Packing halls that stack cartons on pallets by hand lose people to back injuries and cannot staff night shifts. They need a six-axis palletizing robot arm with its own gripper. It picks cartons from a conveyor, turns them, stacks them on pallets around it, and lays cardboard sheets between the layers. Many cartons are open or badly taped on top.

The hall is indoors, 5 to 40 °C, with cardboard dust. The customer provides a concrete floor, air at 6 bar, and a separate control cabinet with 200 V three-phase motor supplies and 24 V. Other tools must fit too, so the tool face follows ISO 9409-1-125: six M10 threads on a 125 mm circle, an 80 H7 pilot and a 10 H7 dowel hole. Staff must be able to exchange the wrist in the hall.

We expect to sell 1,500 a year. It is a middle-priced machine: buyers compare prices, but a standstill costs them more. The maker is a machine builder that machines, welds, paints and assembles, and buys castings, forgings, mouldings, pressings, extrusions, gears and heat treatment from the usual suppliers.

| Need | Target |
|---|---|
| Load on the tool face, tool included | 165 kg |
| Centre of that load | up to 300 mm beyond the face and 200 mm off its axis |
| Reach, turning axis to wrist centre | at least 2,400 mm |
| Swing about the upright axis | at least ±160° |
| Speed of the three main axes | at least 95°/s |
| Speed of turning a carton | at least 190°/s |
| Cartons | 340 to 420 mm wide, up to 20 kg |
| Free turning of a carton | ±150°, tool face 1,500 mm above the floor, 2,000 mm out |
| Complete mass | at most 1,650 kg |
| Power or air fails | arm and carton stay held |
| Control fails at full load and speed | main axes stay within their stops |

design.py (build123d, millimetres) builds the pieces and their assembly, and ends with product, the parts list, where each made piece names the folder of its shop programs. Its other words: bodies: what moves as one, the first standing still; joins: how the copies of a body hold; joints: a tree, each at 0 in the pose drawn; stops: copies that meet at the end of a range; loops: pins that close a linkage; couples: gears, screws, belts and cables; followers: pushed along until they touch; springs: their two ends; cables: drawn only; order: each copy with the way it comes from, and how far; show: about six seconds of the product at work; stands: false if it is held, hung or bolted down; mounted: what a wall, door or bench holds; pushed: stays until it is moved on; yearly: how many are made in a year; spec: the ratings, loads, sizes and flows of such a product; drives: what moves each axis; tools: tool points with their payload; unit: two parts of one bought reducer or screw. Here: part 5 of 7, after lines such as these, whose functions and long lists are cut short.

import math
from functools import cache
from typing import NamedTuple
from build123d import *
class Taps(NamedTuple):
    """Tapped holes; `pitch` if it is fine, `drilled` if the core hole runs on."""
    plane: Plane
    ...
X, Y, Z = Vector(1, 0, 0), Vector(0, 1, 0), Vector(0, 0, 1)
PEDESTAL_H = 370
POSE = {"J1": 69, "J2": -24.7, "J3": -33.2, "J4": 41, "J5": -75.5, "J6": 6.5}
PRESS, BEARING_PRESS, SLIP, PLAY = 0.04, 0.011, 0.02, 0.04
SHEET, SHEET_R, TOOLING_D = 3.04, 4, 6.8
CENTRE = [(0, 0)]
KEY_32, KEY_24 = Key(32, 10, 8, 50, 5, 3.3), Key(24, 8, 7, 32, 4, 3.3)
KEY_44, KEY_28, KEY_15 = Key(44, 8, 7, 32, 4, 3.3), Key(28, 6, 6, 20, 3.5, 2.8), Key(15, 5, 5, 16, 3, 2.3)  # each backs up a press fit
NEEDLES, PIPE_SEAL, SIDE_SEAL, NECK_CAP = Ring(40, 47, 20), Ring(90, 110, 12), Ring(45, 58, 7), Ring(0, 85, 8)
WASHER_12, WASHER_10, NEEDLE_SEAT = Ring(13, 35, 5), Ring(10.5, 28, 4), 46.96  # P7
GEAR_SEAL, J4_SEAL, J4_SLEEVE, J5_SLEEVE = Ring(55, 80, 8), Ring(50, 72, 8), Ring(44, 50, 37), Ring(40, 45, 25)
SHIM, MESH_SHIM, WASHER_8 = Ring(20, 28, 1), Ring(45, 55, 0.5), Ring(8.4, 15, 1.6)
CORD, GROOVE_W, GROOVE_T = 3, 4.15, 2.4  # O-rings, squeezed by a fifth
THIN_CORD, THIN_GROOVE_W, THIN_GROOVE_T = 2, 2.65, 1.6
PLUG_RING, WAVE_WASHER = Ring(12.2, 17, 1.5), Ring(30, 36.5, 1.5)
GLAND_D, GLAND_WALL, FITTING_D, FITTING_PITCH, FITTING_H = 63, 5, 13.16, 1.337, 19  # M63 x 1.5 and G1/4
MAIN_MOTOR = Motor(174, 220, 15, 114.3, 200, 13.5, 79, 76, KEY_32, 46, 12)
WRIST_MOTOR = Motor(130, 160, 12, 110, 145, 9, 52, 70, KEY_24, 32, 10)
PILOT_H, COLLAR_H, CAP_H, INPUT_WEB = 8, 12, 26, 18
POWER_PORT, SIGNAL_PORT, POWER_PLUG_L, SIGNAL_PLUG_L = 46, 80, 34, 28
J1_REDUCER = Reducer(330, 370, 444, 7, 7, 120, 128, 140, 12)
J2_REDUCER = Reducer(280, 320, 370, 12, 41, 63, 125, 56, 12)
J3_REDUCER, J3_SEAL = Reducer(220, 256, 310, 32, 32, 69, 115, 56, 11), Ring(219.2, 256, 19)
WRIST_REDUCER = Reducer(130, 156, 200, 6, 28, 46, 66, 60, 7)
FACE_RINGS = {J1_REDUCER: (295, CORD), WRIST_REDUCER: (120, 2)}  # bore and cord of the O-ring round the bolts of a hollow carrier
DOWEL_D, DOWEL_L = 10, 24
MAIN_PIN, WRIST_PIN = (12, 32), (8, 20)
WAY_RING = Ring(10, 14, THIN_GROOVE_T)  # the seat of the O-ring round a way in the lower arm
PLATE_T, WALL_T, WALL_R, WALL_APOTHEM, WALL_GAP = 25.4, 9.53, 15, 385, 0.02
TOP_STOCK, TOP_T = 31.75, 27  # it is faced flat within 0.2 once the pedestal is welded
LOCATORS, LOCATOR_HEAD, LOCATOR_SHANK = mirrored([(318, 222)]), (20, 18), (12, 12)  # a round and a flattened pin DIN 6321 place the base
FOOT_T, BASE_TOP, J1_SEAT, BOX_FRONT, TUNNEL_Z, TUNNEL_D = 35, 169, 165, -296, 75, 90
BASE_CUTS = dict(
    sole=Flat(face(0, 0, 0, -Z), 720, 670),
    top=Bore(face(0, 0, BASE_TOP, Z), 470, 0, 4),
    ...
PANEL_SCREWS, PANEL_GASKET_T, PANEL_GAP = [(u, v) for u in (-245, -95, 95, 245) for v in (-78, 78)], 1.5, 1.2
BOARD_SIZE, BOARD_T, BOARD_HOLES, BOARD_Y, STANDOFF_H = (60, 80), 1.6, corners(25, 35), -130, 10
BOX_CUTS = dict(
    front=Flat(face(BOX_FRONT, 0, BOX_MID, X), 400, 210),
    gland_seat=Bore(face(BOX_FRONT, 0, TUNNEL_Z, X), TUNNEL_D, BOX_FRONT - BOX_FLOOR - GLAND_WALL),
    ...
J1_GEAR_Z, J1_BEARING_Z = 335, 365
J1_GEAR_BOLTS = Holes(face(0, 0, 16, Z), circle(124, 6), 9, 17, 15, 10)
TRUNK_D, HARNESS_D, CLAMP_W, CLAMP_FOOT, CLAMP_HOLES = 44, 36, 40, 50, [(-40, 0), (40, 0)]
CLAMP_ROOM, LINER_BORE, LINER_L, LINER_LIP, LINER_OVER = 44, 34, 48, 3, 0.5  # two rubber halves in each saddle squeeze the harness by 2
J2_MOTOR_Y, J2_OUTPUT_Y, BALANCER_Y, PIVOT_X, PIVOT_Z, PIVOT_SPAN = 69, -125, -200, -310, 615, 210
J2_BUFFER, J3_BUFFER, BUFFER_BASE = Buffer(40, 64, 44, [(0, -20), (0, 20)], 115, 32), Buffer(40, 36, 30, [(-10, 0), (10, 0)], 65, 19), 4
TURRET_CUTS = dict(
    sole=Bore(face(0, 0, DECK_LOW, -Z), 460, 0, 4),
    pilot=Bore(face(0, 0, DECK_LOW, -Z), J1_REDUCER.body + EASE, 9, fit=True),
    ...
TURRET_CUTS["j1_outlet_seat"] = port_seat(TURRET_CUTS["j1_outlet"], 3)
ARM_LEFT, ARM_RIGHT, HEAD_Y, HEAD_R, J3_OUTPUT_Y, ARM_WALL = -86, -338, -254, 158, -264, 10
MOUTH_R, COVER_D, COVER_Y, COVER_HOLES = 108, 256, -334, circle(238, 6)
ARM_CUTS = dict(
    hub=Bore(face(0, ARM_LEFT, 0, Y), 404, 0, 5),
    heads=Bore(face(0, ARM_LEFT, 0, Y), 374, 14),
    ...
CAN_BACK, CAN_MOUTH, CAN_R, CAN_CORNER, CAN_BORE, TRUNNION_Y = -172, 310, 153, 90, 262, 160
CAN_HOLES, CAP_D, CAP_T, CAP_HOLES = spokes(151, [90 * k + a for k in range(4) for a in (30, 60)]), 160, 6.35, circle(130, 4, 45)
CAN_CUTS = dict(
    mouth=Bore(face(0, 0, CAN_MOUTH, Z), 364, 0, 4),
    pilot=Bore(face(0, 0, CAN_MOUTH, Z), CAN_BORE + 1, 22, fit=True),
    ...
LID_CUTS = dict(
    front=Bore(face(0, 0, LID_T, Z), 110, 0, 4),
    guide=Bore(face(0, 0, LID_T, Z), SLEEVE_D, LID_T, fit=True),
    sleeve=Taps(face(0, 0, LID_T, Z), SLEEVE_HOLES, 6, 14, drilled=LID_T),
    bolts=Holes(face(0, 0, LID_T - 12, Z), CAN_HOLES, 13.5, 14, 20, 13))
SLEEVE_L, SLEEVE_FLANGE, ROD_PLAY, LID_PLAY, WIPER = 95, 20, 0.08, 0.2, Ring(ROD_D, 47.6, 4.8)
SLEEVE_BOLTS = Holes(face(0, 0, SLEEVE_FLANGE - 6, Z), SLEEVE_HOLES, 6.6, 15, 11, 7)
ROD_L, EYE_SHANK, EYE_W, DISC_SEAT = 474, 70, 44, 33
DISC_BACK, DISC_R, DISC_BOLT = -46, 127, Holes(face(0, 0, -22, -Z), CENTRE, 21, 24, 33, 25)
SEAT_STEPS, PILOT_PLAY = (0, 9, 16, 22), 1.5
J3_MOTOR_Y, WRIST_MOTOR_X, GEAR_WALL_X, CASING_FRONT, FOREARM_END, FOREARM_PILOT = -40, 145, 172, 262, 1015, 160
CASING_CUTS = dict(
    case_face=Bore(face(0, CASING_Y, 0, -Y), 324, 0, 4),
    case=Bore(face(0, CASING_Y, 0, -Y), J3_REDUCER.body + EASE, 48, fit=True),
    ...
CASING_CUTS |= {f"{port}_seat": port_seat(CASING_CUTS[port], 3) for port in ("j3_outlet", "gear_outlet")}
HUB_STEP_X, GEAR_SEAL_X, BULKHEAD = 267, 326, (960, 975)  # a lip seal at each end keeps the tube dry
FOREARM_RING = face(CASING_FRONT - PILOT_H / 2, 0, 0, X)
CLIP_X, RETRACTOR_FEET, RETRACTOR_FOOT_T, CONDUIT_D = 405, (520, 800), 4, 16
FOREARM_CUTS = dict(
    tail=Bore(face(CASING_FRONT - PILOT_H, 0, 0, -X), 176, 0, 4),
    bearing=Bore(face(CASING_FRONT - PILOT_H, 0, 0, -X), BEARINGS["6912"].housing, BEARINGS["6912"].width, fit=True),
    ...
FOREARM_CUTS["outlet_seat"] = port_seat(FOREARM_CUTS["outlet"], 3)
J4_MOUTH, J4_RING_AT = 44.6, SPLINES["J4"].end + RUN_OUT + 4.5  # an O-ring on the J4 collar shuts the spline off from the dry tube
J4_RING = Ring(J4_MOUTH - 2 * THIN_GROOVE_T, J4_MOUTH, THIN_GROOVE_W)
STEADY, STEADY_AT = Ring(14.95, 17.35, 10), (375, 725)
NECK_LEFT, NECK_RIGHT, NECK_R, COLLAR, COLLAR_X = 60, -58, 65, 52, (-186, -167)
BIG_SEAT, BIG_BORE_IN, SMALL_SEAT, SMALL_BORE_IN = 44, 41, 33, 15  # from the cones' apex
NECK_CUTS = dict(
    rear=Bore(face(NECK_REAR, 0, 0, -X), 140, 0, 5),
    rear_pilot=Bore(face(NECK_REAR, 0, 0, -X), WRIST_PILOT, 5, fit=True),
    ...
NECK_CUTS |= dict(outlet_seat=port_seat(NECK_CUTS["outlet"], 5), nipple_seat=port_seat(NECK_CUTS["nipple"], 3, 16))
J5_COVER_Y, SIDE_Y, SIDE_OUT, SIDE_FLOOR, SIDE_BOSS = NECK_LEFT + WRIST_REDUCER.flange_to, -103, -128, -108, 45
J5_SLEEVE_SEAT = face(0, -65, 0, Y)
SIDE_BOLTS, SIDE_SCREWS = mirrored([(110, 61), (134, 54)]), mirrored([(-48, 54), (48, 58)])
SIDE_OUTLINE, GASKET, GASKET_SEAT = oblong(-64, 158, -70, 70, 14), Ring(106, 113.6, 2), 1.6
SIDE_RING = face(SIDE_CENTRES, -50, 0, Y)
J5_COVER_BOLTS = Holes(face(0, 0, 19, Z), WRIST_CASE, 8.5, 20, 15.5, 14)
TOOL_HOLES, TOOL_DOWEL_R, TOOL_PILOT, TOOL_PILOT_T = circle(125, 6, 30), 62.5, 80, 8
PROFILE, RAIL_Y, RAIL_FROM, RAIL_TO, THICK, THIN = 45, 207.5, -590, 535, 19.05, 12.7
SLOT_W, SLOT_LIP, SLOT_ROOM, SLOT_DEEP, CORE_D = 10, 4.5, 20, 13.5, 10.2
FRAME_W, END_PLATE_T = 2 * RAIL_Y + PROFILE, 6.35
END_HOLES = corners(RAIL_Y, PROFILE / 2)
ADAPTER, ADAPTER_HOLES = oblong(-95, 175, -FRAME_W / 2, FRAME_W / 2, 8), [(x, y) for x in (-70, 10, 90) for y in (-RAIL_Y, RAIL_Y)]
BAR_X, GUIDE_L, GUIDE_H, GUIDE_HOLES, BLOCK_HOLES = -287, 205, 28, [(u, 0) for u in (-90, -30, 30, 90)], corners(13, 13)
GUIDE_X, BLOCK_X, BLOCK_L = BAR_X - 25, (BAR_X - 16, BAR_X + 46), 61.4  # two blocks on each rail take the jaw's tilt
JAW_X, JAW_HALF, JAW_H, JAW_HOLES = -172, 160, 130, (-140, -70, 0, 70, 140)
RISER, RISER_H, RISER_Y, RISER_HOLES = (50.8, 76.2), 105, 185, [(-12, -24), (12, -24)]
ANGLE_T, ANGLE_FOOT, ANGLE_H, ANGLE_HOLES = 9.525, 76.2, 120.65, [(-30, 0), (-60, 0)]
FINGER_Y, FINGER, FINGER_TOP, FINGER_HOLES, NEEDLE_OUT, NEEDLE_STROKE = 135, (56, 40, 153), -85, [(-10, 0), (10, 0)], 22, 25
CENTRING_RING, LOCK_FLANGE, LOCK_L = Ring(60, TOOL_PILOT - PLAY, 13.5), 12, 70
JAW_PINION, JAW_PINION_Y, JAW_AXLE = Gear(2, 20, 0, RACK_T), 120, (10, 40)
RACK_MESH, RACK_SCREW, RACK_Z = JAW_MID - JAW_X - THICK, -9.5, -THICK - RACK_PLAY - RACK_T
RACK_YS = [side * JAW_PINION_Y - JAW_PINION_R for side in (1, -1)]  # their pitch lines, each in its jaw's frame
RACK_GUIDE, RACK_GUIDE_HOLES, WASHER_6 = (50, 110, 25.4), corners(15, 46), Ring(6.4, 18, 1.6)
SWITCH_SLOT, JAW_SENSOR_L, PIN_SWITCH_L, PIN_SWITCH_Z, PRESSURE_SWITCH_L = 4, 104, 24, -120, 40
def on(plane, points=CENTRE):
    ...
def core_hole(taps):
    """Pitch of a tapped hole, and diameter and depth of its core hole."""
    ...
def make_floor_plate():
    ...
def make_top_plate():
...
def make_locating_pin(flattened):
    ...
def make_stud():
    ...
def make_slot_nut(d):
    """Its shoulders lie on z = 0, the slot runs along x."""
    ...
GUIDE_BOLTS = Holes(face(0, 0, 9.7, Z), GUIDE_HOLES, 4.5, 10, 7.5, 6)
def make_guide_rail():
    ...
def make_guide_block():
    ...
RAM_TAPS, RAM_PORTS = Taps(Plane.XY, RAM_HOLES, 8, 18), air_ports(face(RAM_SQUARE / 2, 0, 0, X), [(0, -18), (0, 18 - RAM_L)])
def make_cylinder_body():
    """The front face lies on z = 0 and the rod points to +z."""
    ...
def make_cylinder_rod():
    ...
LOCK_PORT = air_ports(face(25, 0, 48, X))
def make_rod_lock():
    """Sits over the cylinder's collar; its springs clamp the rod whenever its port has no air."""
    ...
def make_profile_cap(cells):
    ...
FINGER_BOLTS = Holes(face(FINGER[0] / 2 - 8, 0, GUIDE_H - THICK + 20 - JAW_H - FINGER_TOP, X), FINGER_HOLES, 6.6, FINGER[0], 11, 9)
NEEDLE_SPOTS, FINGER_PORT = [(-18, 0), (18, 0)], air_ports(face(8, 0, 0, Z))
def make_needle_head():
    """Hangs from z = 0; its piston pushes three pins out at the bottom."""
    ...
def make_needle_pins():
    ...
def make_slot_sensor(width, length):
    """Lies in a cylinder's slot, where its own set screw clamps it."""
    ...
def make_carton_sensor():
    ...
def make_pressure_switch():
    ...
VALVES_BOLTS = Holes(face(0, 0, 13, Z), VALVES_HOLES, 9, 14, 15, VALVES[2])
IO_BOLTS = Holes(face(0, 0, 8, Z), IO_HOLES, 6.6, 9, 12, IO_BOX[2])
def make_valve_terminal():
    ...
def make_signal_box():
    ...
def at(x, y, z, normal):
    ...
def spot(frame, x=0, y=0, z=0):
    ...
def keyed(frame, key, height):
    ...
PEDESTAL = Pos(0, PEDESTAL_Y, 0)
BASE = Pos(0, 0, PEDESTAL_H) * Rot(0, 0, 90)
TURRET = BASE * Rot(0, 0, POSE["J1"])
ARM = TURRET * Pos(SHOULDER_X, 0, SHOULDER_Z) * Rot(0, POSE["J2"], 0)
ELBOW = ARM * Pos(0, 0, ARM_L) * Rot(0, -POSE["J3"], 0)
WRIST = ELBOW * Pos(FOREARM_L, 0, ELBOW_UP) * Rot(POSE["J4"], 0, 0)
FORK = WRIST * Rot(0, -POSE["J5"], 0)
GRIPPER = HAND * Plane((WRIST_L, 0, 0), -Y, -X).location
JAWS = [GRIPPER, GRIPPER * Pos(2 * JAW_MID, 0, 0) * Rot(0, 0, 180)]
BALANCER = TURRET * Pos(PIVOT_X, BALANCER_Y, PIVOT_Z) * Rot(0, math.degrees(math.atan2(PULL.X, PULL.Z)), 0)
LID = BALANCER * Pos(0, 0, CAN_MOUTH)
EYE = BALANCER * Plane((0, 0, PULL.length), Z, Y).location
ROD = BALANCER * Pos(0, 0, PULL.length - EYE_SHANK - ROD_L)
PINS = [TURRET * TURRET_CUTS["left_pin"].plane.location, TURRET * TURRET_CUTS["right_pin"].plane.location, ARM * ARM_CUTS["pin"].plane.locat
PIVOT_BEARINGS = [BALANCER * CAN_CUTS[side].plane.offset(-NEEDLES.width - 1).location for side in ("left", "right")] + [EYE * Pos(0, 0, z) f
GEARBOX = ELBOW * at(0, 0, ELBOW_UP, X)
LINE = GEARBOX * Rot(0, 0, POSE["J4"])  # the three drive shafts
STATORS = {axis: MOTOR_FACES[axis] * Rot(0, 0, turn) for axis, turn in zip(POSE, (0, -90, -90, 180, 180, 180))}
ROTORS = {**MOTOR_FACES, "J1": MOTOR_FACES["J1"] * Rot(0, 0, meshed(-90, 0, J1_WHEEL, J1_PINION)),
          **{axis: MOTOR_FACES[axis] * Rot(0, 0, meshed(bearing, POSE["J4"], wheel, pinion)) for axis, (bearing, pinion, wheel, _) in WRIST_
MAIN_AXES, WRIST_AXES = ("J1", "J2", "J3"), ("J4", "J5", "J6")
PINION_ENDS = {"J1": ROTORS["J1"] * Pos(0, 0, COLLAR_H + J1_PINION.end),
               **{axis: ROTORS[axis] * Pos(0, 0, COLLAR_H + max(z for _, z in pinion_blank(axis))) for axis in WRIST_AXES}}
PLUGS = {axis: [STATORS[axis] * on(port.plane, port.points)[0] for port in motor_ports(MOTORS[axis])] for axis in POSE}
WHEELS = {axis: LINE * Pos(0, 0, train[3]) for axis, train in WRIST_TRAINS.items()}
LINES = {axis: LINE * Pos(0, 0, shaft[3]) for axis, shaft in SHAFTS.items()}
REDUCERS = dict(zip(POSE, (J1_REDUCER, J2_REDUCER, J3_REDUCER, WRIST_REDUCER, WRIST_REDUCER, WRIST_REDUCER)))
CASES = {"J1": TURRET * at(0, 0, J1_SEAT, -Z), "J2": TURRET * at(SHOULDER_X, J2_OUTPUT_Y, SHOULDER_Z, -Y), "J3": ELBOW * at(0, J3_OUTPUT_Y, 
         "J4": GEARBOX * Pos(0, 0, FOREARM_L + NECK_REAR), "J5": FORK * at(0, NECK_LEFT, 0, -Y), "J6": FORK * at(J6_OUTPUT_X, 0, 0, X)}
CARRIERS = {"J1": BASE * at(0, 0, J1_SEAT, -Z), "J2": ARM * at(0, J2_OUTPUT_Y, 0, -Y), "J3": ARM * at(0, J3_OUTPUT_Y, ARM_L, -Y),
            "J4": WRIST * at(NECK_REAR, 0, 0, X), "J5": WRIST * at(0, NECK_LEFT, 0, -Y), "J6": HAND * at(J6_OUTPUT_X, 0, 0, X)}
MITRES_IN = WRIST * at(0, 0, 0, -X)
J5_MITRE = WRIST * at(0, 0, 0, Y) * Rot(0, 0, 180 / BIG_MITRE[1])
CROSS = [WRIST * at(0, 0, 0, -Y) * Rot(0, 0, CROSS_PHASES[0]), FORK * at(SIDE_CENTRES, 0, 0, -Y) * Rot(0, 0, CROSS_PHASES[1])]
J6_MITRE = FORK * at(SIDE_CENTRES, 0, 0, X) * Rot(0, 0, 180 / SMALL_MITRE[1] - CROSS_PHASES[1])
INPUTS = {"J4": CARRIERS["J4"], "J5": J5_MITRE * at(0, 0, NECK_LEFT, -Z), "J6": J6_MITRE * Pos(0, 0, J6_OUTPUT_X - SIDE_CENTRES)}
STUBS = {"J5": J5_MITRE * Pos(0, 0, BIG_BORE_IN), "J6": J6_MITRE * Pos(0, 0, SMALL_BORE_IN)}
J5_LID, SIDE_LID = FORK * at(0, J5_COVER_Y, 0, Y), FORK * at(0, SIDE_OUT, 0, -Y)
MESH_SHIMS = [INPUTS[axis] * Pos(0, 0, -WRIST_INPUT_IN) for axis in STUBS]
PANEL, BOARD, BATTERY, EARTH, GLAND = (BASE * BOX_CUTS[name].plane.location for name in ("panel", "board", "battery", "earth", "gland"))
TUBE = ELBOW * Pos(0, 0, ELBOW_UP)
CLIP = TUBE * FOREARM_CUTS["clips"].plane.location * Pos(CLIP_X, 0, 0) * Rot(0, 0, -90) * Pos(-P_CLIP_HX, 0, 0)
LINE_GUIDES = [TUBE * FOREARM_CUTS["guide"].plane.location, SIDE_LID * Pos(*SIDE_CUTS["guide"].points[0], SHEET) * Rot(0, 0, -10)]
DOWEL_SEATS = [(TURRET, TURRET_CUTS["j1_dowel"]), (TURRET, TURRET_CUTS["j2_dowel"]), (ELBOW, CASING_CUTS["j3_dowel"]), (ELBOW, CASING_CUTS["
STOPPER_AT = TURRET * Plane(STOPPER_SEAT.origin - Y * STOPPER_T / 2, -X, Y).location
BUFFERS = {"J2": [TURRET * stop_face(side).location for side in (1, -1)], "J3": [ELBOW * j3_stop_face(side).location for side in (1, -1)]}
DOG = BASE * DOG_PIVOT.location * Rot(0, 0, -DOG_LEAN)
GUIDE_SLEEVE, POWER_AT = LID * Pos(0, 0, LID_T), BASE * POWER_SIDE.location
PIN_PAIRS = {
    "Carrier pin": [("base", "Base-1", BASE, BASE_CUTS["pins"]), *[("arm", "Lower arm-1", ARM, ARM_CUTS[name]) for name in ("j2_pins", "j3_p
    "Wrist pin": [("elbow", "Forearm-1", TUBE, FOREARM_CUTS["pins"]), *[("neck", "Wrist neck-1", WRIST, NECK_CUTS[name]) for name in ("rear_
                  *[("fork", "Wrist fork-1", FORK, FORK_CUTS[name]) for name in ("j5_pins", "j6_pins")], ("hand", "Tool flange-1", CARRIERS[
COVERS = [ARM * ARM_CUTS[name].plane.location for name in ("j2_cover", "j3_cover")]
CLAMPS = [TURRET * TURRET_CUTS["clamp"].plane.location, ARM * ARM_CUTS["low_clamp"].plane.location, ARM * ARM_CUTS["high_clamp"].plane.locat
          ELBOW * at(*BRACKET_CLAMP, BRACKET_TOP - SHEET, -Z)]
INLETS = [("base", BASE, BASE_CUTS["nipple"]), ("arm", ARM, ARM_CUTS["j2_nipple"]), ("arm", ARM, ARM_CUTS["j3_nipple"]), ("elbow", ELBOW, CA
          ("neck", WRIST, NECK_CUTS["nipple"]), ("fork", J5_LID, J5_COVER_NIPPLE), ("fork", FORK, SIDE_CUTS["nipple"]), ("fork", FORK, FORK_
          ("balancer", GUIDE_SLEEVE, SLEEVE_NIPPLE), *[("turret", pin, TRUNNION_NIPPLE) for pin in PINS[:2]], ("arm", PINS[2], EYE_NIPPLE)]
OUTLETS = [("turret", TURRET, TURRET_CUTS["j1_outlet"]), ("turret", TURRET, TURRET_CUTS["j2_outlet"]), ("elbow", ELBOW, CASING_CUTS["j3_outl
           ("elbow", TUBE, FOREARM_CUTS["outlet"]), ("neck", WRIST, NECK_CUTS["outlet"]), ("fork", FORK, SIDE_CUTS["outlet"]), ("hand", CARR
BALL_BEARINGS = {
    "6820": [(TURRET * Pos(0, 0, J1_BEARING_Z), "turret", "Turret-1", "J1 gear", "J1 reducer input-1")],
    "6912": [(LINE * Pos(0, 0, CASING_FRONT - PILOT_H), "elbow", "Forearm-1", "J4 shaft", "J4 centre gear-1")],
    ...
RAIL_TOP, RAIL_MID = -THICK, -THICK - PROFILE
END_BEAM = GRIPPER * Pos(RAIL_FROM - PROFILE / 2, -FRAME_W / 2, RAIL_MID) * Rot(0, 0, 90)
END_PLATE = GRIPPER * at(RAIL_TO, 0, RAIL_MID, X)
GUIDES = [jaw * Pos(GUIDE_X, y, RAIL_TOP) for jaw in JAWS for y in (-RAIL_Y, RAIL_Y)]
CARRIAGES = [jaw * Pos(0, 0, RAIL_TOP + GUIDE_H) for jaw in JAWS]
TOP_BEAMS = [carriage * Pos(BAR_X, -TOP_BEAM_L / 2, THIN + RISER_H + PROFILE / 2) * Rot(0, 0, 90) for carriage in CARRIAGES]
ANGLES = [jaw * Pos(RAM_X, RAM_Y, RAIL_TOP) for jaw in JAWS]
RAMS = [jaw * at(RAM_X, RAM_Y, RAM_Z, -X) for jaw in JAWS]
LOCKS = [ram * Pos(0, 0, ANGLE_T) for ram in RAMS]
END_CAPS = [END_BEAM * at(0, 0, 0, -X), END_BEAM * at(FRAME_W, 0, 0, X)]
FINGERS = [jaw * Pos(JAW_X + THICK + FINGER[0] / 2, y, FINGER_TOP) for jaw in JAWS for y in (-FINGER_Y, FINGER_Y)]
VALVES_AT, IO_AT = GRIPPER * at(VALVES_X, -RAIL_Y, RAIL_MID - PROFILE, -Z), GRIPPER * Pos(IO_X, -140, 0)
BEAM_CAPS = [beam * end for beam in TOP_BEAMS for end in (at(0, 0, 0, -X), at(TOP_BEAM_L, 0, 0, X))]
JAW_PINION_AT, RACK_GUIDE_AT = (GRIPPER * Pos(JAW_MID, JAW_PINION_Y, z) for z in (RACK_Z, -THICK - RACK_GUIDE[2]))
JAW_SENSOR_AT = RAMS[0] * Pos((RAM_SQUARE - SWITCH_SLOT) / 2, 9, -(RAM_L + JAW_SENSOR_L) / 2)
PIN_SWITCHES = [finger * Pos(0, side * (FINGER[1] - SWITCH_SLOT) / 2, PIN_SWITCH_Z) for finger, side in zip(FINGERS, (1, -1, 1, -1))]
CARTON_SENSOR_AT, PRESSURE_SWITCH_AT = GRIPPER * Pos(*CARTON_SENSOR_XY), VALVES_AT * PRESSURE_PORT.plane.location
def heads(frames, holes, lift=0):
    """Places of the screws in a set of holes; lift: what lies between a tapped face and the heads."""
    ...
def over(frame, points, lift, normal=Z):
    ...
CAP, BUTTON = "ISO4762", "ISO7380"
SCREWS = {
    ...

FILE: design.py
    "J1 gear screw": ("J1 gear", CAP, 8, 30, heads(TURRET * Pos(0, 0, J1_GEAR_Z), J1_GEAR_BOLTS)),
    "J1 case bolt": ("turret", CAP, 12, 70, heads(TURRET, TURRET_CUTS["deck"])),
    "Stopper screw": ("turret", CAP, 16, 45, heads(TURRET, TURRET_CUTS["stopper_bolts"])),
    "J2 buffer screw": ("turret", CAP, 6, 16, [place for seat in BUFFERS["J2"] for place in over(seat, J2_BUFFER.holes, BUFFER_BASE)]),
    "J3 buffer screw": ("elbow", CAP, 6, 16, [place for seat in BUFFERS["J3"] for place in over(seat, J3_BUFFER.holes, BUFFER_BASE)]),
    "J1 pinion screw": ("J1 rotor", CAP, 12, 50, over(PINION_ENDS["J1"], CENTRE, WASHER_12.width)),
    **{f"{axis} pinion screw": (f"{axis} rotor", CAP, 10, length, over(PINION_ENDS[axis], CENTRE, WASHER_10.width)) for axis, length in zip(WRIST_AXES, (55, 35, 25))},
    **{f"{axis} motor screw": ("elbow" if axis == "J3" else "turret", CAP, 12, 35, heads(STATORS[axis], motor_bolts(MAIN_MOTOR))) for axis in MAIN_AXES},
    **{f"{axis} motor screw": ("elbow", CAP, 8, 25, heads(STATORS[axis], motor_bolts(WRIST_MOTOR))) for axis in WRIST_AXES},
    **{f"{axis} input screw": (f"{axis} rotor", CAP, 12, 40, over(ROTORS[axis], CENTRE, MAIN_MOTOR.reach + INPUT_WEB)) for axis in ("J2", "J3")},
    "J2 case bolt": ("turret", CAP, 12, 45, heads(CASES["J2"], REDUCER_BOLTS[J2_REDUCER][0])),
    "J2 carrier bolt": ("arm", CAP, 16, 50, heads(ARM, ARM_CUTS["j2_bolts"])),
    "J3 case bolt": ("elbow", CAP, 12, 45, heads(CASES["J3"], REDUCER_BOLTS[J3_REDUCER][0])),
    "J3 carrier bolt": ("arm", CAP, 12, 45, heads(ARM, ARM_CUTS["j3_bolts"])),
    "Cover screw": ("arm", BUTTON, 6, 12, [place for cover in COVERS for place in over(cover, COVER_HOLES, SHEET)]),
    "Lid bolt": ("balancer", CAP, 12, 35, heads(LID, LID_CUTS["bolts"])),
    "Sleeve screw": ("balancer", CAP, 6, 25, heads(GUIDE_SLEEVE, SLEEVE_BOLTS)),
    "Cap screw": ("balancer", BUTTON, 6, 16, heads(BALANCER, CAN_CUTS["cap"], CAP_T)),
    "Disc bolt": ("rod", CAP, 20, 60, heads(ROD, DISC_BOLT)),
    "Left pin screw": ("turret", CAP, 6, 16, heads(PINS[0], PIN_BOLTS)),
    "Right pin screw": ("turret", CAP, 6, 16, heads(PINS[1], PIN_BOLTS)),
    "Eye pin screw": ("arm", CAP, 6, 16, heads(PINS[2], PIN_BOLTS)),
    "Turret clamp screw": ("turret", CAP, 6, 12, over(CLAMPS[0], CLAMP_HOLES, SHEET)),
    "Arm clamp screw": ("arm", CAP, 6, 12, over(CLAMPS[1], CLAMP_HOLES, SHEET) + over(CLAMPS[2], CLAMP_HOLES, SHEET)),
    "Elbow clamp screw": ("elbow", BUTTON, 6, 12, over(CLAMPS[3], CLAMP_HOLES, -SHEET, -Z)),
    "Bracket screw": ("elbow", CAP, 8, 16, heads(ELBOW, CASING_CUTS["bracket"], SHEET)),
    "Forearm bolt": ("elbow", CAP, 12, 40, heads(TUBE, FOREARM_CUTS["bolts"])),
    "Clip screw": ("elbow", BUTTON, 6, 12, heads(TUBE, FOREARM_CUTS["clips"], 2 * P_CLIP_T + 0.2)[:1]),
    "Retractor screw": ("elbow", CAP, 6, 16, heads(TUBE, FOREARM_CUTS["clips"], RETRACTOR_FOOT_T)[1:]),
    "J4 case bolt": ("elbow", CAP, 8, 35, heads(CASES["J4"], REDUCER_BOLTS[WRIST_REDUCER][0])),
    "J5 case bolt": ("fork", CAP, 8, 60, heads(J5_LID, J5_COVER_BOLTS, WASHER_8.width)),
    "J6 case bolt": ("fork", CAP, 8, 35, heads(CASES["J6"], REDUCER_BOLTS[WRIST_REDUCER][0])),
    **{f"{axis} carrier bolt": (body, CAP, 8, 65, heads(CARRIERS[axis], REDUCER_BOLTS[WRIST_REDUCER][1])) for axis, body in zip(WRIST_AXES, ("neck", "neck", "hand"))},
    "Side case bolt": ("fork", CAP, 8, 45, over(SIDE_LID, SIDE_BOLTS, SHEET)),
    "Side cover screw": ("fork", BUTTON, 6, 16, over(SIDE_LID, SIDE_SCREWS, SHEET)),
    "Tool bolt": ("hand", CAP, 10, 30, over(GRIPPER, TOOL_HOLES, -THICK, -Z)),
    "Adapter screw": ("hand", CAP, 8, 30, over(GRIPPER, ADAPTER_HOLES, 0)),
    "End beam bolt": ("hand", CAP, 12, 55, heads(END_BEAM, END_BEAM_BOLTS)),
    "End plate bolt": ("hand", CAP, 12, 30, over(END_PLATE, END_HOLES, END_PLATE_T)),
    "Guide screw": ("hand", CAP, 4, 20, heads(GUIDES, GUIDE_BOLTS)),
    "Valve screw": ("hand", CAP, 8, 25, heads(VALVES_AT, VALVES_BOLTS)),
    "Rack guide screw": ("hand", CAP, 6, 40, over(RACK_GUIDE_AT, RACK_GUIDE_HOLES, -WASHER_6.width, -Z)),
    "Signal box screw": ("hand", CAP, 6, 20, heads(IO_AT, IO_BOLTS))}
for k, side in enumerate(("Left", "Right")):
    jaw = f"{side.lower()} jaw"
    SCREWS |= {f"{side} cylinder screw": ("hand", CAP, 8, 35, heads(ANGLES[k], ANGLE_CUTS["ram"], LOCK_FLANGE)),
               f"{side} foot screw": ("hand", CAP, 8, 22, heads(ANGLES[k], ANGLE_CUTS["foot"])),
               f"{side} block screw": (jaw, CAP, 4, 12, heads(CARRIAGES[k], CARRIAGE_CUTS["blocks"])),
               f"{side} riser screw": (jaw, CAP, 8, 30, over(CARRIAGES[k] * Pos(BAR_X, 0, 0), CARRIAGE_CUTS["risers"].points, 0, -Z)),
               f"{side} jaw screw": (jaw, CAP, 8, 30, heads(CARRIAGES[k], CARRIAGE_CUTS["jaw"])),
               f"{side} rack screw": (jaw, CAP, 6, 35, heads(JAWS[k] * Pos(JAW_X, RACK_YS[k], RACK_Z), RACK_TAP)),
               f"{side} beam screw": (jaw, CAP, 8, 50, heads(TOP_BEAMS[k], TOP_BEAM_BOLTS)),
               f"{side} head screw": (jaw, CAP, 6, 60, heads(FINGERS[2 * k:2 * k + 2], FINGER_BOLTS))}
SLOT_NUTS_8 = [place * Pos(0, 0, -grip - SLOT_LIP) for name, grip in (("Adapter screw", THICK), ("Left foot screw", ANGLE_T), ("Right foot screw", ANGLE_T), ("Valve screw", 13))
               for place in SCREWS[name][4]]
AIR_PORTS = heads(RAMS, RAM_PORTS) + heads(FINGERS, FINGER_PORT) + heads(LOCKS, LOCK_PORT)
SLOT_NUTS_4 = [place for guide in GUIDES for place in over(guide, GUIDE_HOLES, -SLOT_LIP)]


def screws(name):
    _, standard, d, length, places = SCREWS[name]
    return [place * make_screw(standard, d, length) for place in places]


def diamond_pins(seats, size):
    """Each stands half out of its hole, with its relief toward the joint's axis."""
    return [place * Rot(0, 0, math.degrees(math.atan2(v, u))) * make_diamond_pin(*size)
            for *_, frame, holes in seats for place, (u, v) in zip(heads(frame, holes, -size[1] / 2), holes.points)]


def rings(number, outer):
    return [entry[0] * make_bearing_ring(number, outer) for entry in BALL_BEARINGS[number]]


# ================================================================ assembly
# Each key: its body, the frame of its shaft, its height on that shaft
KEYS = {
    KEY_32: [(f"{axis} rotor", ROTORS[axis], MAIN_MOTOR.key_at) for axis in MAIN_AXES],
    KEY_24: [(f"{axis} rotor", ROTORS[axis], WRIST_MOTOR.key_at) for axis in WRIST_AXES],
    KEY_44: [("J4 shaft", LINES["J4"], z) for _, z in shaft_seats("J4")] + [("J5 input", STUBS["J5"], J5_STUB[1][1][1]), ("J6 input", STUBS["J6"], J6_STUB[1][1][1])],
    KEY_28: [("J5 shaft", LINES["J5"], z) for _, z in shaft_seats("J5")] + [("J5 input", STUBS["J5"], J5_STUB[1][0][1])],
    KEY_15: [("J6 shaft", LINES["J6"], z) for _, z in shaft_seats("J6")] + [("J6 input", STUBS["J6"], J6_STUB[1][0][1])]
    + [(f"cross shaft {k + 1}", CROSS[k], SMALL_BORE_IN + z) for k in (0, 1) for _, z in CROSS_SHAFT[1]]}


def keys(key):
    return [keyed(frame, key, height) * make_key(key) for _, frame, height in KEYS[key]]


def main_bearings(*axes):
    return [CASES[a] * Pos(0, 0, z) * make_ring(main_bearing(REDUCERS[a])) for a in axes for z in main_seats(REDUCERS[a])]


def case_rings(*axes):
    return [CASES[a] * Pos(0, 0, -REDUCERS[a].flange_to - 3.5) * make_o_ring(*ring_on(REDUCERS[a].body)) for a in axes]


def face_rings(*axes):
    return [CARRIERS[a] * Pos(0, 0, -0.4 * FACE_RINGS[REDUCERS[a]][1]) * make_o_ring(*FACE_RINGS[REDUCERS[a]]) for a in axes]


def each(places, piece):
    return [place * piece for place in places]


if __name__ == "__main__":
    assembly = Compound(children=[
        PEDESTAL * make_floor_plate(),  # Floor plate-1
        *each([PEDESTAL * Pos(0, 0, PLATE_T) * Rot(0, 0, a) for a in (-30, 90, 210)], make_pedestal_wall()),  # Pedestal wall
        PEDESTAL * Pos(0, 0, PEDESTAL_H - TOP_T) * make_top_plate(),  # Top plate-1
        BASE * Pos(*LOCATORS[0]) * make_locating_pin(False),  # Round locating pin-1
        BASE * Pos(*LOCATORS[1]) * make_locating_pin(True),  # Flattened locating pin-1
        BASE * make_base(),  # Base-1
        BASE * make_connector_box(),  # Connector box-1
        PANEL * make_panel_gasket(),  # Panel gasket-1
        PANEL * Pos(0, 0, PANEL_GAP) * make_box_panel(),  # Box panel-1
        POWER_AT * make_power_socket(),  # Power socket-1
        *each(heads(BASE, BOX_CUTS["socket"]), make_socket()),  # Controller socket
        *each(heads(BASE, BOX_CUTS["air"]), make_air_inlet()),  # Air inlet
        DOG * make_j1_dog(),  # J1 dog-1
        *each(heads(BASE, BASE_CUTS["dog"]), make_shoulder_screw()),  # Dog screw
        GLAND * make_brass_cable_gland_body(),  # Gland body-1
        GLAND * make_brass_cable_gland_seal(),  # Gland seal-1
        GLAND * make_brass_cable_gland_dome_nut(),  # Gland dome nut-1
        GLAND * Pos(0, 0, BRASS_CABLE_GLAND_PANEL - GLAND_WALL) * make_brass_cable_gland_locknut(),  # Gland locknut-1
        EARTH * make_ring_terminal_terminal(),  # Earth terminal-1
        EARTH * make_ring_terminal_sleeve(),  # Earth terminal sleeve-1
        *each(over(BOARD, BOARD_HOLES, 0), make_standoff()),  # Standoff
        BOARD * Pos(0, 0, STANDOFF_H) * make_battery_board(),  # Battery board-1

        BATTERY * make_battery_case(),  # Battery case-1
        *each([BATTERY * place for place in CELL_PLACES], make_cell()),  # Battery cell
        BASE * Pos(0, 0, J1_SEAT) * make_cable_pipe(),  # Cable pipe-1
        BASE * Pos(0, 0, J1_SEAT - GROOVE_T / 2) * make_o_ring(PIPE_SEAL.bore, CORD),  # Pipe O-ring-1
        CASES["J1"] * make_reducer_case(J1_REDUCER),  # J1 reducer case-1
        CARRIERS["J1"] * make_reducer_carrier(J1_REDUCER),  # J1 reducer carrier-1
        CASES["J1"] * make_j1_input(),  # J1 reducer input-1
        *main_bearings("J1"),  # J1 reducer bearing
        *case_rings("J1"),  # J1 O-ring
        *face_rings("J1"),  # J1 face O-ring
        TURRET * Pos(0, 0, J1_GEAR_Z) * make_j1_centre_gear(),  # J1 centre gear-1
        ROTORS["J1"] * Pos(0, 0, COLLAR_H) * make_j1_pinion(),  # J1 pinion-1
        PINION_ENDS["J1"] * make_ring(WASHER_12),  # J1 pinion washer-1
        TURRET * make_turret(),  # Turret-1
        TURRET * at(0, 0, J1_BEARING_Z + 26, -Z) * make_lip_seal(PIPE_SEAL),  # Pipe seal-1
        *diamond_pins(DOWEL_SEATS, (DOWEL_D, DOWEL_L)),  # Joint dowel
        *diamond_pins(PIN_PAIRS["Carrier pin"], MAIN_PIN),  # Carrier pin
        *diamond_pins(PIN_PAIRS["Wrist pin"], WRIST_PIN),  # Wrist pin
        STOPPER_AT * make_j1_stopper(),  # J1 stopper-1
        *each(BUFFERS["J2"], make_buffer(J2_BUFFER)),  # J2 buffer
        *each(BUFFERS["J3"], make_buffer(J3_BUFFER)),  # J3 buffer
        *[STATORS[a] * make_motor_stator(MAIN_MOTOR) for a in MAIN_AXES],  # Main motor stator
        *[ROTORS[a] * make_motor_rotor(MAIN_MOTOR) for a in MAIN_AXES],  # Main motor rotor
        *[STATORS[a] * make_motor_brake(MAIN_MOTOR) for a in MAIN_AXES],  # Main motor brake
        *[STATORS[a] * make_motor_encoder(MAIN_MOTOR) for a in MAIN_AXES],  # Main motor encoder
        *[STATORS[a] * Pos(0, 0, z) * make_ring(motor_race(MAIN_MOTOR), PLAY) for a in MAIN_AXES for z in motor_seats(MAIN_MOTOR)],  # Main motor bearing
        *[STATORS[a] * Pos(0, 0, PILOT_H / 2) * make_o_ring(*ring_on(MAIN_MOTOR.pilot)) for a in MAIN_AXES],  # Main motor O-ring
        *[STATORS[a] * make_motor_stator(WRIST_MOTOR) for a in WRIST_AXES],  # Wrist motor stator
        *[ROTORS[a] * make_motor_rotor(WRIST_MOTOR) for a in WRIST_AXES],  # Wrist motor rotor
        *[STATORS[a] * make_motor_brake(WRIST_MOTOR) for a in WRIST_AXES],  # Wrist motor brake
        *[STATORS[a] * make_motor_encoder(WRIST_MOTOR) for a in WRIST_AXES],  # Wrist motor encoder
        *[STATORS[a] * Pos(0, 0, z) * make_ring(motor_race(WRIST_MOTOR), PLAY) for a in WRIST_AXES for z in motor_seats(WRIST_MOTOR)],  # Wrist motor bearing
        *[STATORS[a] * Pos(0, 0, PILOT_H / 2) * make_o_ring(*ring_on(WRIST_MOTOR.pilot)) for a in WRIST_AXES],  # Wrist motor O-ring
        *[PLUGS[a][0] * make_plug(23, POWER_PLUG_L) for a in POSE],  # Power plug
        *[PLUGS[a][1] * make_plug(17, SIGNAL_PLUG_L) for a in POSE],  # Encoder plug
        CASES["J2"] * make_reducer_case(J2_REDUCER),  # J2 reducer case-1
        CARRIERS["J2"] * make_reducer_carrier(J2_REDUCER),  # J2 reducer carrier-1
        CASES["J2"] * make_input_gear(J2_MOTOR_Y - J2_OUTPUT_Y),  # J2 reducer input-1
        *main_bearings("J2"),  # J2 reducer bearing
        *case_rings("J2"),  # J2 O-ring
        ARM * make_lower_arm(),  # Lower arm-1
        *each(COVERS, make_hub_cover()),  # Hub cover
        *each(CLAMPS, make_harness_clamp()),  # Harness clamp
        *each([clamp * Pos(0, 0, CLAMP_ROOM / 2) * Rot(0, a, 0) for clamp in CLAMPS for a in (180, 0)], make_clamp_liner()),  # Clamp liner
        BALANCER * make_balancer_housing(),  # Balancer housing-1
        LID * make_balancer_lid(),  # Balancer lid-1
        BALANCER * at(0, 0, CAN_BACK, -Z) * make_balancer_cap(),  # Balancer cap-1
        GUIDE_SLEEVE * make_guide_sleeve(),  # Guide sleeve-1
        GUIDE_SLEEVE * Pos(0, 0, SLEEVE_FLANGE - WIPER.width) * make_lip_seal(WIPER),  # Rod wiper-1
        ROD * make_balancer_rod(),  # Balancer rod-1
        ROD * Pos(0, 0, ROD_L + 31) * make_stud(),  # Eye stud-1
        EYE * make_rod_eye(),  # Rod eye-1
        ROD * make_spring_disc(),  # Spring disc-1
        ROD * Pos(0, 0, -DISC_SEAT) * make_outer_spring(),  # Outer spring-1
        ROD * Pos(0, 0, SEAT_STEPS[1] - DISC_SEAT) * make_middle_spring(),  # Middle spring-1
        ROD * Pos(0, 0, SEAT_STEPS[2] - DISC_SEAT) * make_inner_spring(),  # Inner spring-1
        *each(PINS[:2], make_trunnion_pin()),  # Trunnion pin
        PINS[2] * make_eye_pin(),  # Eye pin-1
        *each(PIVOT_BEARINGS, make_ring(NEEDLES, SLIP)),  # Pivot bearing
        CASES["J3"] * make_reducer_case(J3_REDUCER),  # J3 reducer case-1
        CARRIERS["J3"] * make_reducer_carrier(J3_REDUCER),  # J3 reducer carrier-1
        CASES["J3"] * make_input_gear(J3_MOTOR_Y - J3_OUTPUT_Y),  # J3 reducer input-1
        *main_bearings("J3"),  # J3 reducer bearing
        CASES["J3"] * Pos(0, 0, -J3_REDUCER.nose) * make_lip_seal(J3_SEAL),  # J3 reducer seal-1
        *case_rings("J3"),  # J3 O-ring
        ELBOW * make_elbow_casing(),  # Elbow casing-1
        ELBOW * make_harness_bracket(),  # Harness bracket-1
        *each(over(CLAMPS[3], CLAMP_HOLES, SHEET), make_nut()),  # Clamp nut
        TUBE * make_forearm(),  # Forearm-1
        TUBE * FOREARM_RING.location * make_o_ring(*ring_on(FOREARM_PILOT)),  # Forearm O-ring-1
        TUBE * at(GEAR_SEAL_X, 0, 0, -X) * make_lip_seal(GEAR_SEAL._replace(d=GEAR_SEAL.housing + PRESS)),  # Gear seal-1
        GEARBOX * Pos(0, 0, GEAR_WALL_X - CASING_CUTS["bearing"].depth) * make_wave_washer(),  # Wave washer-1
        LINES["J4"] * Pos(0, 0, J4_RING_AT) * make_o_ring(math.floor(J4_RING.bore), THIN_CORD),  # Spline O-ring-1
        TUBE * at(BULKHEAD[1] - J4_SEAL.width, 0, 0, X) * make_lip_seal(J4_SEAL),  # J4 seal-1
        CLIP * make_p_clip_band(),  # P-clip band-1
        CLIP * make_p_clip_liner(),  # P-clip liner-1
        TUBE * make_retractor(),  # Line retractor-1
        *each(LINE_GUIDES, make_line_guide_stud()),  # Line guide stud
        *each(LINE_GUIDES, make_line_guide_ring()),  # Line guide ring
        ROTORS["J4"] * Pos(0, 0, COLLAR_H) * make_j4_pinion(),  # J4 pinion-1
        ROTORS["J5"] * Pos(0, 0, COLLAR_H) * make_j5_pinion(),  # J5 pinion-1
        ROTORS["J6"] * Pos(0, 0, COLLAR_H) * make_j6_pinion(),  # J6 pinion-1
        *[PINION_ENDS[a] * make_ring(WASHER_10) for a in WRIST_AXES],  # Pinion washer
        WHEELS["J4"] * make_j4_centre_gear(),  # J4 centre gear-1
        WHEELS["J5"] * make_j5_centre_gear(),  # J5 centre gear-1
        WHEELS["J6"] * make_j6_centre_gear(),  # J6 centre gear-1
        LINES["J4"] * make_j4_shaft(),  # J4 shaft-1
        LINES["J5"] * make_j5_shaft(),  # J5 shaft-1
        LINES["J6"] * make_j6_shaft(),  # J6 shaft-1
        LINES["J4"] * make_j4_spline_end(),  # J4 spline end-1
        LINES["J5"] * make_j5_spline_end(),  # J5 spline end-1
        LINES["J6"] * make_j6_spline_end(),  # J6 spline end-1
        *each([LINES["J6"] * Pos(0, 0, z) for z in STEADY_AT], make_steady_ring()),  # Steady ring
        LINE * at(0, 0, BULKHEAD[0] + J4_SLEEVE.width, -Z) * make_j4_seal_sleeve(),  # J4 seal sleeve-1
        *[CASES[a] * make_reducer_case(WRIST_REDUCER) for a in WRIST_AXES],  # Wrist reducer case
        *[CARRIERS[a] * make_reducer_carrier(WRIST_REDUCER) for a in WRIST_AXES],  # Wrist reducer carrier
        *[INPUTS[a] * make_wrist_input() for a in WRIST_AXES],  # Wrist reducer input
        *main_bearings(*WRIST_AXES),  # Wrist reducer bearing
        *case_rings(*WRIST_AXES),  # Wrist O-ring
        *face_rings(*WRIST_AXES),  # Wrist face O-ring
        WRIST * make_wrist_neck(),  # Wrist neck-1
        WRIST * at(NECK_R - NECK_CUTS["cap"].depth, 0, 0, X) * make_sealing_cap(),  # Sealing cap-1
        WRIST * at(0, NECK_RIGHT, 0, Y) * make_lip_seal(SIDE_SEAL),  # Side seal-1
        *each([MITRES_IN, J5_MITRE], make_large_mitre_gear()),  # Large mitre gear
        MITRES_IN * Pos(0, 0, BIG_BORE_IN - SHIM.width) * make_ring(SHIM._replace(d=SHIM.d - 0.1)),  # Bearing shim-1
        *each([MITRES_IN, *CROSS, J6_MITRE], make_small_mitre_gear()),  # Small mitre gear
        STUBS["J5"] * make_j5_stub_shaft(),  # J5 stub shaft-1
        STUBS["J6"] * make_j6_stub_shaft(),  # J6 stub shaft-1
        *each(MESH_SHIMS, make_ring(MESH_SHIM)),  # Mesh shim
        FORK * make_wrist_fork(),  # Wrist fork-1
        J5_LID * make_j5_cover(),  # J5 cover-1
        *each(heads(J5_LID, J5_COVER_BOLTS), make_ring(WASHER_8)),  # J5 case washer
        FORK * make_side_case(),  # Side case-1
        FORK * J5_SLEEVE_SEAT.location * make_j5_seal_sleeve(),  # J5 seal sleeve-1
        FORK * SIDE_RING.location * make_o_ring(*ring_on(SIDE_SEAL.bore)),  # Side O-ring-1
        SIDE_LID * Pos(0, 0, -GASKET_SEAT) * make_side_gasket(),  # Side gasket-1
        SIDE_LID * make_side_cover(),  # Side cover-1
        *each([cross * Pos(0, 0, SMALL_BORE_IN) for cross in CROSS], make_cross_shaft()),  # Cross shaft
        *each([cross * Pos(0, 0, -SIDE_FLOOR) for cross in CROSS], make_side_gear()),  # Side gear
        CARRIERS["J6"] * make_tool_flange(),  # Tool flange-1
        *keys(KEY_32),  # Main motor key
        *keys(KEY_24),  # Wrist motor key
        *keys(KEY_44),  # Input key
        *keys(KEY_28),  # Middle key
        *keys(KEY_15),  # Small key
        *[frame * port.plane.location * make_grease_nipple() for _, frame, port in INLETS],  # Grease nipple
        *[frame * port.plane.location * make_ring(PLUG_RING) for _, frame, port in OUTLETS],  # Plug ring
        *[frame * port.plane.offset(PLUG_RING.width).location * make_grease_plug() for _, frame, port in OUTLETS],  # Grease plug
        *[heads(ARM, ARM_CUTS[name], WAY_RING.width / 2)[0] * make_o_ring(WAY_RING.bore, THIN_CORD) for name in ("j2_way", "j3_way")],  # Grease way O-ring
        GRIPPER * Pos(-TOOL_DOWEL_R, 0, -14) * make_dowel(),  # Tool dowel-1
        GRIPPER * Pos(0, 0, -ADAPTER_CUTS["pilot"].depth) * make_centring_ring(),  # Centring ring-1
        GRIPPER * Pos(0, 0, -THICK) * make_adapter_plate(),  # Adapter plate-1
        *each([GRIPPER * Pos(RAIL_FROM, y, RAIL_MID) for y in (-RAIL_Y, RAIL_Y)], make_gripper_rail()),  # Gripper rail
        END_BEAM * make_end_beam(),  # End beam-1
        *each(END_CAPS, make_profile_cap(2)),  # Profile cap
        *each(BEAM_CAPS, make_profile_cap(1)),  # Beam cap
        END_PLATE * make_end_plate(),  # End plate-1
        *each(SLOT_NUTS_8, make_slot_nut(8)),  # Slot nut
        *each(SLOT_NUTS_4, make_slot_nut(4)),  # Guide nut
        *each(GUIDES, make_guide_rail()),  # Guide rail
        *each([guide * Pos(x - GUIDE_X, 0, 0) for guide in GUIDES for x in BLOCK_X], make_guide_block()),  # Guide block
        *each(CARRIAGES, make_carriage_plate()),  # Carriage plate
        *each([carriage * at(JAW_X, 0, 0, X) for carriage in CARRIAGES], make_jaw_plate()),  # Jaw plate
        *each([carriage * Pos(BAR_X, 0, THIN) * Rot(0, 0, a) * Pos(0, RISER_Y, 0) for carriage in CARRIAGES for a in (180, 0)], make_riser()),  # Riser
        *each(TOP_BEAMS, make_top_beam()),  # Top beam
        *each(ANGLES, make_cylinder_bracket()),  # Cylinder bracket
        *each(RAMS, make_cylinder_body()),  # Air cylinder body
        *each(RAMS, make_cylinder_rod()),  # Air cylinder rod
        *each(LOCKS, make_rod_lock()),  # Rod lock
        *each(FINGERS, make_needle_head()),  # Pin gripper body
        *each(FINGERS, make_needle_pins()),  # Pin gripper piston
        *each([finger * at(FINGER[0] / 2, 0, -FINGER[2], X) for finger in FINGERS], make_finger_pad()),  # Finger pad
        *each(AIR_PORTS, make_fitting()),  # Air fitting
        *each([jaw * Pos(JAW_X + THICK, y, RACK_Z) for jaw, y in zip(JAWS, RACK_YS)], make_jaw_rack()),  # Jaw rack
        JAW_PINION_AT * make_jaw_pinion(),  # Jaw pinion-1
        RACK_GUIDE_AT * Pos(0, 0, 3.5) * make_dowel((JAW_AXLE[0] + BEARING_PRESS, JAW_AXLE[1])),  # Pinion axle-1
        RACK_GUIDE_AT * make_rack_guide(),  # Rack guide-1
        *each(over(RACK_GUIDE_AT, RACK_GUIDE_HOLES, 0, -Z), make_ring(WASHER_6)),  # Rack guide washer
        JAW_SENSOR_AT * make_slot_sensor(5, JAW_SENSOR_L),  # Jaw sensor-1
        *each(PIN_SWITCHES, make_slot_sensor(SWITCH_SLOT, PIN_SWITCH_L)),  # Pin switch
        CARTON_SENSOR_AT * make_carton_sensor(),  # Carton sensor-1
        PRESSURE_SWITCH_AT * make_pressure_switch(),  # Pressure switch-1
        VALVES_AT * make_valve_terminal(),  # Valve terminal-1
        IO_AT * make_signal_box(),  # Signal box-1
        *rings("6820", True),  # Bearing 6820 outer
        *rings("6820", False),  # Bearing 6820 inner
        *rings("6912", True),  # Bearing 6912 outer
        *rings("6912", False),  # Bearing 6912 inner
        *rings("6911", True),  # Bearing 6911 outer
        *rings("6911", False),  # Bearing 6911 inner
        *rings("6808", True),  # Bearing 6808 outer
        *rings("6808", False),  # Bearing 6808 inner
        *rings("6807", True),  # Bearing 6807 outer
        *rings("6807", False),  # Bearing 6807 inner
        *rings("6805", True),  # Bearing 6805 outer
        *rings("6805", False),  # Bearing 6805 inner
        *rings("6908", True),  # Bearing 6908 outer
        *rings("6908", False),  # Bearing 6908 inner
        *rings("6902", True),  # Bearing 6902 outer
        *rings("6902", False),  # Bearing 6902 inner
        *rings("6809", True),  # Bearing 6809 outer
        *rings("6809", False),  # Bearing 6809 inner
        *rings("6002", True),  # Bearing 6002 outer
        *rings("6002", False),  # Bearing 6002 inner
        *screws("Base bolt"),  # Base bolt
        *screws("Box screw"),  # Box screw
        *screws("Panel screw"),  # Panel screw
        *screws("Socket screw"),  # Socket screw
        *screws("Board screw"),  # Board screw
        *screws("Battery screw"),  # Battery screw
        *screws("Earth screw"),  # Earth screw
        *screws("Pipe screw"),  # Pipe screw
        *screws("J1 carrier bolt"),  # J1 carrier bolt
        *screws("J1 gear screw"),  # J1 gear screw
        *screws("J1 case bolt"),  # J1 case bolt
        *screws("Stopper screw"),  # Stopper screw
        *screws("J2 buffer screw"),  # J2 buffer screw
        *screws("J3 buffer screw"),  # J3 buffer screw
        *screws("J1 pinion screw"),  # J1 pinion screw
        *screws("J4 pinion screw"),  # J4 pinion screw
        *screws("J5 pinion screw"),  # J5 pinion screw
        *screws("J6 pinion screw"),  # J6 pinion screw
        *screws("J1 motor screw"),  # J1 motor screw
        *screws("J2 motor screw"),  # J2 motor screw
        *screws("J3 motor screw"),  # J3 motor screw
        *screws("J4 motor screw"),  # J4 motor screw
        *screws("J5 motor screw"),  # J5 motor screw
        *screws("J6 motor screw"),  # J6 motor screw
        *screws("J2 input screw"),  # J2 input screw
        *screws("J3 input screw"),  # J3 input screw
        *screws("J2 case bolt"),  # J2 case bolt
        *screws("J2 carrier bolt"),  # J2 carrier bolt
        *screws("J3 case bolt"),  # J3 case bolt
        *screws("J3 carrier bolt"),  # J3 carrier bolt
        *screws("Cover screw"),  # Cover screw
        *screws("Lid bolt"),  # Lid bolt
        *screws("Sleeve screw"),  # Sleeve screw
        *screws("Cap screw"),  # Cap screw
        *screws("Disc bolt"),  # Disc bolt
        *screws("Left pin screw"),  # Left pin screw
        *screws("Right pin screw"),  # Right pin screw
        *screws("Eye pin screw"),  # Eye pin screw
        *screws("Turret clamp screw"),  # Turret clamp screw
        *screws("Arm clamp screw"),  # Arm clamp screw
        *screws("Elbow clamp screw"),  # Elbow clamp screw
        *screws("Bracket screw"),  # Bracket screw
        *screws("Forearm bolt"),  # Forearm bolt
        *screws("Clip screw"),  # Clip screw
        *screws("Retractor screw"),  # Retractor screw
        *screws("J4 case bolt"),  # J4 case bolt
        *screws("J5 case bolt"),  # J5 case bolt
        *screws("J6 case bolt"),  # J6 case bolt
        *screws("J4 carrier bolt"),  # J4 carrier bolt
        *screws("J5 carrier bolt"),  # J5 carrier bolt
        *screws("J6 carrier bolt"),  # J6 carrier bolt
        *screws("Side case bolt"),  # Side case bolt
        *screws("Side cover screw"),  # Side cover screw
        *screws("Tool bolt"),  # Tool bolt
        *screws("Adapter screw"),  # Adapter screw
        *screws("End beam bolt"),  # End beam bolt
        *screws("End plate bolt"),  # End plate bolt
        *screws("Guide screw"),  # Guide screw
        *screws("Valve screw"),  # Valve screw
        *screws("Rack guide screw"),  # Rack guide screw
        *screws("Signal box screw"),  # Signal box screw
        *screws("Left cylinder screw"),  # Left cylinder screw
        *screws("Left foot screw"),  # Left foot screw
        *screws("Left block screw"),  # Left block screw
        *screws("Left riser screw"),  # Left riser screw
        *screws("Left jaw screw"),  # Left jaw screw
        *screws("Left rack screw"),  # Left rack screw
        *screws("Left beam screw"),  # Left beam screw
        *screws("Left head screw"),  # Left head screw
        *screws("Right cylinder screw"),  # Right cylinder screw
        *screws("Right foot screw"),  # Right foot screw
        *screws("Right block screw"),  # Right block screw
        *screws("Right riser screw"),  # Right riser screw
        *screws("Right jaw screw"),  # Right jaw screw
        *screws("Right rack screw"),  # Right rack screw
        *screws("Right beam screw"),  # Right beam screw
        *screws("Right head screw"),  # Right head screw
    ])


# ================================================================ product
YELLOW, GREY, DARK, WHITE, ALLOY, STEEL = "#e6b93c paint", "#8b8c8e paint", "#454547 paint", "#e2e2df paint", "anodised aluminium", "ground steel"
IRON, CAST_ALLOY, MILD, CASE_STEEL, TOUGH, PLATE_ALLOY, EXTRUDED = ("ductile iron", "aluminium A356", "mild steel S235", "case-hardening steel 16MnCr5",
                                                                    "alloy steel 42CrMo4", "aluminium 6061-T6", "aluminium 6063-T6")

MADE = [(MILD, WHITE, ["Floor plate", "Pedestal wall", "Top plate"]),
        ("cast iron", GREY, ["Base"]), (CAST_ALLOY, GREY, ["Connector box"]), (MILD, GREY, ["Box panel"]), ("FR4", "green plastic", ["Battery board"]),
        (IRON, YELLOW, ["Turret", "Lower arm", "Elbow casing", "Forearm"]), (IRON, DARK, ["Balancer housing", "Balancer lid", "Spring disc", "Wrist neck"]),
        (CAST_ALLOY, YELLOW, ["Wrist fork", "Side case", "J5 cover"]),
        ("structural steel S355", YELLOW, ["J1 stopper"]), ("structural steel S355", GREY, ["J1 dog"]),
        (MILD, YELLOW, ["Hub cover", "Harness bracket", "Side cover"]), ("steel DC01", YELLOW, ["Harness clamp"]), (MILD, DARK, ["Balancer cap"]), ("rubber", "black rubber", ["Side gasket", "Panel gasket", "Finger pad", "Clamp liner"]),
        (CASE_STEEL, STEEL, [f"{axis} {part}" for axis in ("J1", *WRIST_AXES) for part in ("pinion", "centre gear")] + ["Side gear", "Trunnion pin", "Eye pin", "J4 seal sleeve", "J5 seal sleeve"]),
        (TOUGH, STEEL, [f"{axis} {part}" for axis in WRIST_AXES for part in ("shaft", "spline end")] + ["J5 stub shaft", "J6 stub shaft", "Cross shaft"]),
        ("steel C45", "blackened steel", ["Cable pipe", "Tool flange", "Centring ring", "Jaw rack"]), ("cast steel", "blackened steel", ["Rod eye"]),
        ("hardened shaft steel", STEEL, ["Balancer rod"]), ("phosphor bronze", "bronze", ["Guide sleeve", "Jaw pinion"]), ("spring steel", "blackened steel", ["Outer spring", "Middle spring", "Inner spring"]),
        (EXTRUDED, ALLOY, ["Gripper rail", "End beam", "Top beam"]), ("acetal (POM)", "white plastic", ["Rack guide"]),
        (PLATE_ALLOY, ALLOY, ["Adapter plate", "End plate", "Carriage plate", "Jaw plate", "Riser", "Cylinder bracket"])]


def copies(name, count=None, first=1):
    return [f"{name}-{k}" for k in range(first, first + (count or len(SCREWS[name][4])))]


def bought(name, grams, finish="steel", material="steel", threads=()):
    return {"bought": name, "grams": grams, "finish": finish, "material": material} | ({"threads": list(threads)} if threads else {})


def tapped(*sets):
    return [{"male": False, "d": taps.d, "pitch": core_hole(taps)[0], "from": spot(place), "to": spot(place, z=-taps.depth)} for taps in sets for place in on(taps.plane, taps.points)]


def threaded(d, pitch, start, end):
    return [{"male": True, "d": d, "pitch": pitch, "from": [0, 0, start], "to": [0, 0, end]}]


def motor_pieces(kind, name, motor, stator, rotor, brake):
    return {f"{kind} stator": bought(name, stator, YELLOW, threads=tapped(*motor_ports(motor))), f"{kind} rotor": bought(name, rotor, threads=tapped(shaft_end(motor))),
            f"{kind} brake": bought(name, brake, "blackened steel"), f"{kind} encoder": bought(name, 300, YELLOW, "aluminium"), f"{kind} bearing": bought(name, 200, STEEL)}


def reducer_pieces(kind, name, reducer, case, carrier, sun, bearing, sun_taps=()):
    in_case, in_carrier = ([bolts] if isinstance(bolts, Taps) else [] for bolts in REDUCER_BOLTS[reducer])
    return {f"{kind} case": bought(name, case, YELLOW if reducer in (J2_REDUCER, J3_REDUCER) else DARK, threads=tapped(*in_case)),
            f"{kind} carrier": bought(name, carrier, "blackened steel", threads=tapped(*in_carrier)),
            f"{kind} input": bought(name, sun, STEEL, threads=tapped(*sun_taps)), f"{kind} bearing": bought(name, bearing, STEEL)}


def o_ring(bore, cord):
    return {"bought": f"ORING {bore}x{cord}", "material": "rubber NBR"}


def motor_copies(axis, parts=("stator", "rotor", "brake", "encoder", "bearing")):
    kind, k = "Main motor" if axis in MAIN_AXES else "Wrist motor", list(POSE).index(axis) % 3
    return [copy for part in parts for copy in (copies(f"{kind} bearing", 2, 2 * k + 1) if part == "bearing" else [f"{kind} {part}-{k + 1}"])]


def reducer_copies(axis, parts=("case", "carrier", "input", "bearing")):
    kind, k = (axis, 0) if axis in MAIN_AXES else ("Wrist", WRIST_AXES.index(axis))
    return [copy for part in parts for copy in (copies(f"{kind} reducer bearing", 2, 2 * k + 1) if part == "bearing" else
                                                [f"{kind} {part}-{k + 1}"] if "O-ring" in part else [f"{kind} reducer {part}-{k + 1}"])]


def bearing_copies(number, k=1):
    return [f"Bearing {number} outer-{k}", f"Bearing {number} inner-{k}"]


KEY_NAMES = {KEY_32: "Main motor key", KEY_24: "Wrist motor key", KEY_44: "Input key", KEY_28: "Middle key", KEY_15: "Small key"}
RAM, PIN_GRIPPER, GUIDE = ("ISO air cylinder 50 x 80, long rod, magnetic piston, 1178 N at 6 bar", "pneumatic needle gripper for cardboard, air cylinder with spring return and magnetic piston, stroke 25, 600 N at 6 bar",
                           f"profile rail and two carriages 15, standard, {GUIDE_L} long, 11.4 kN")
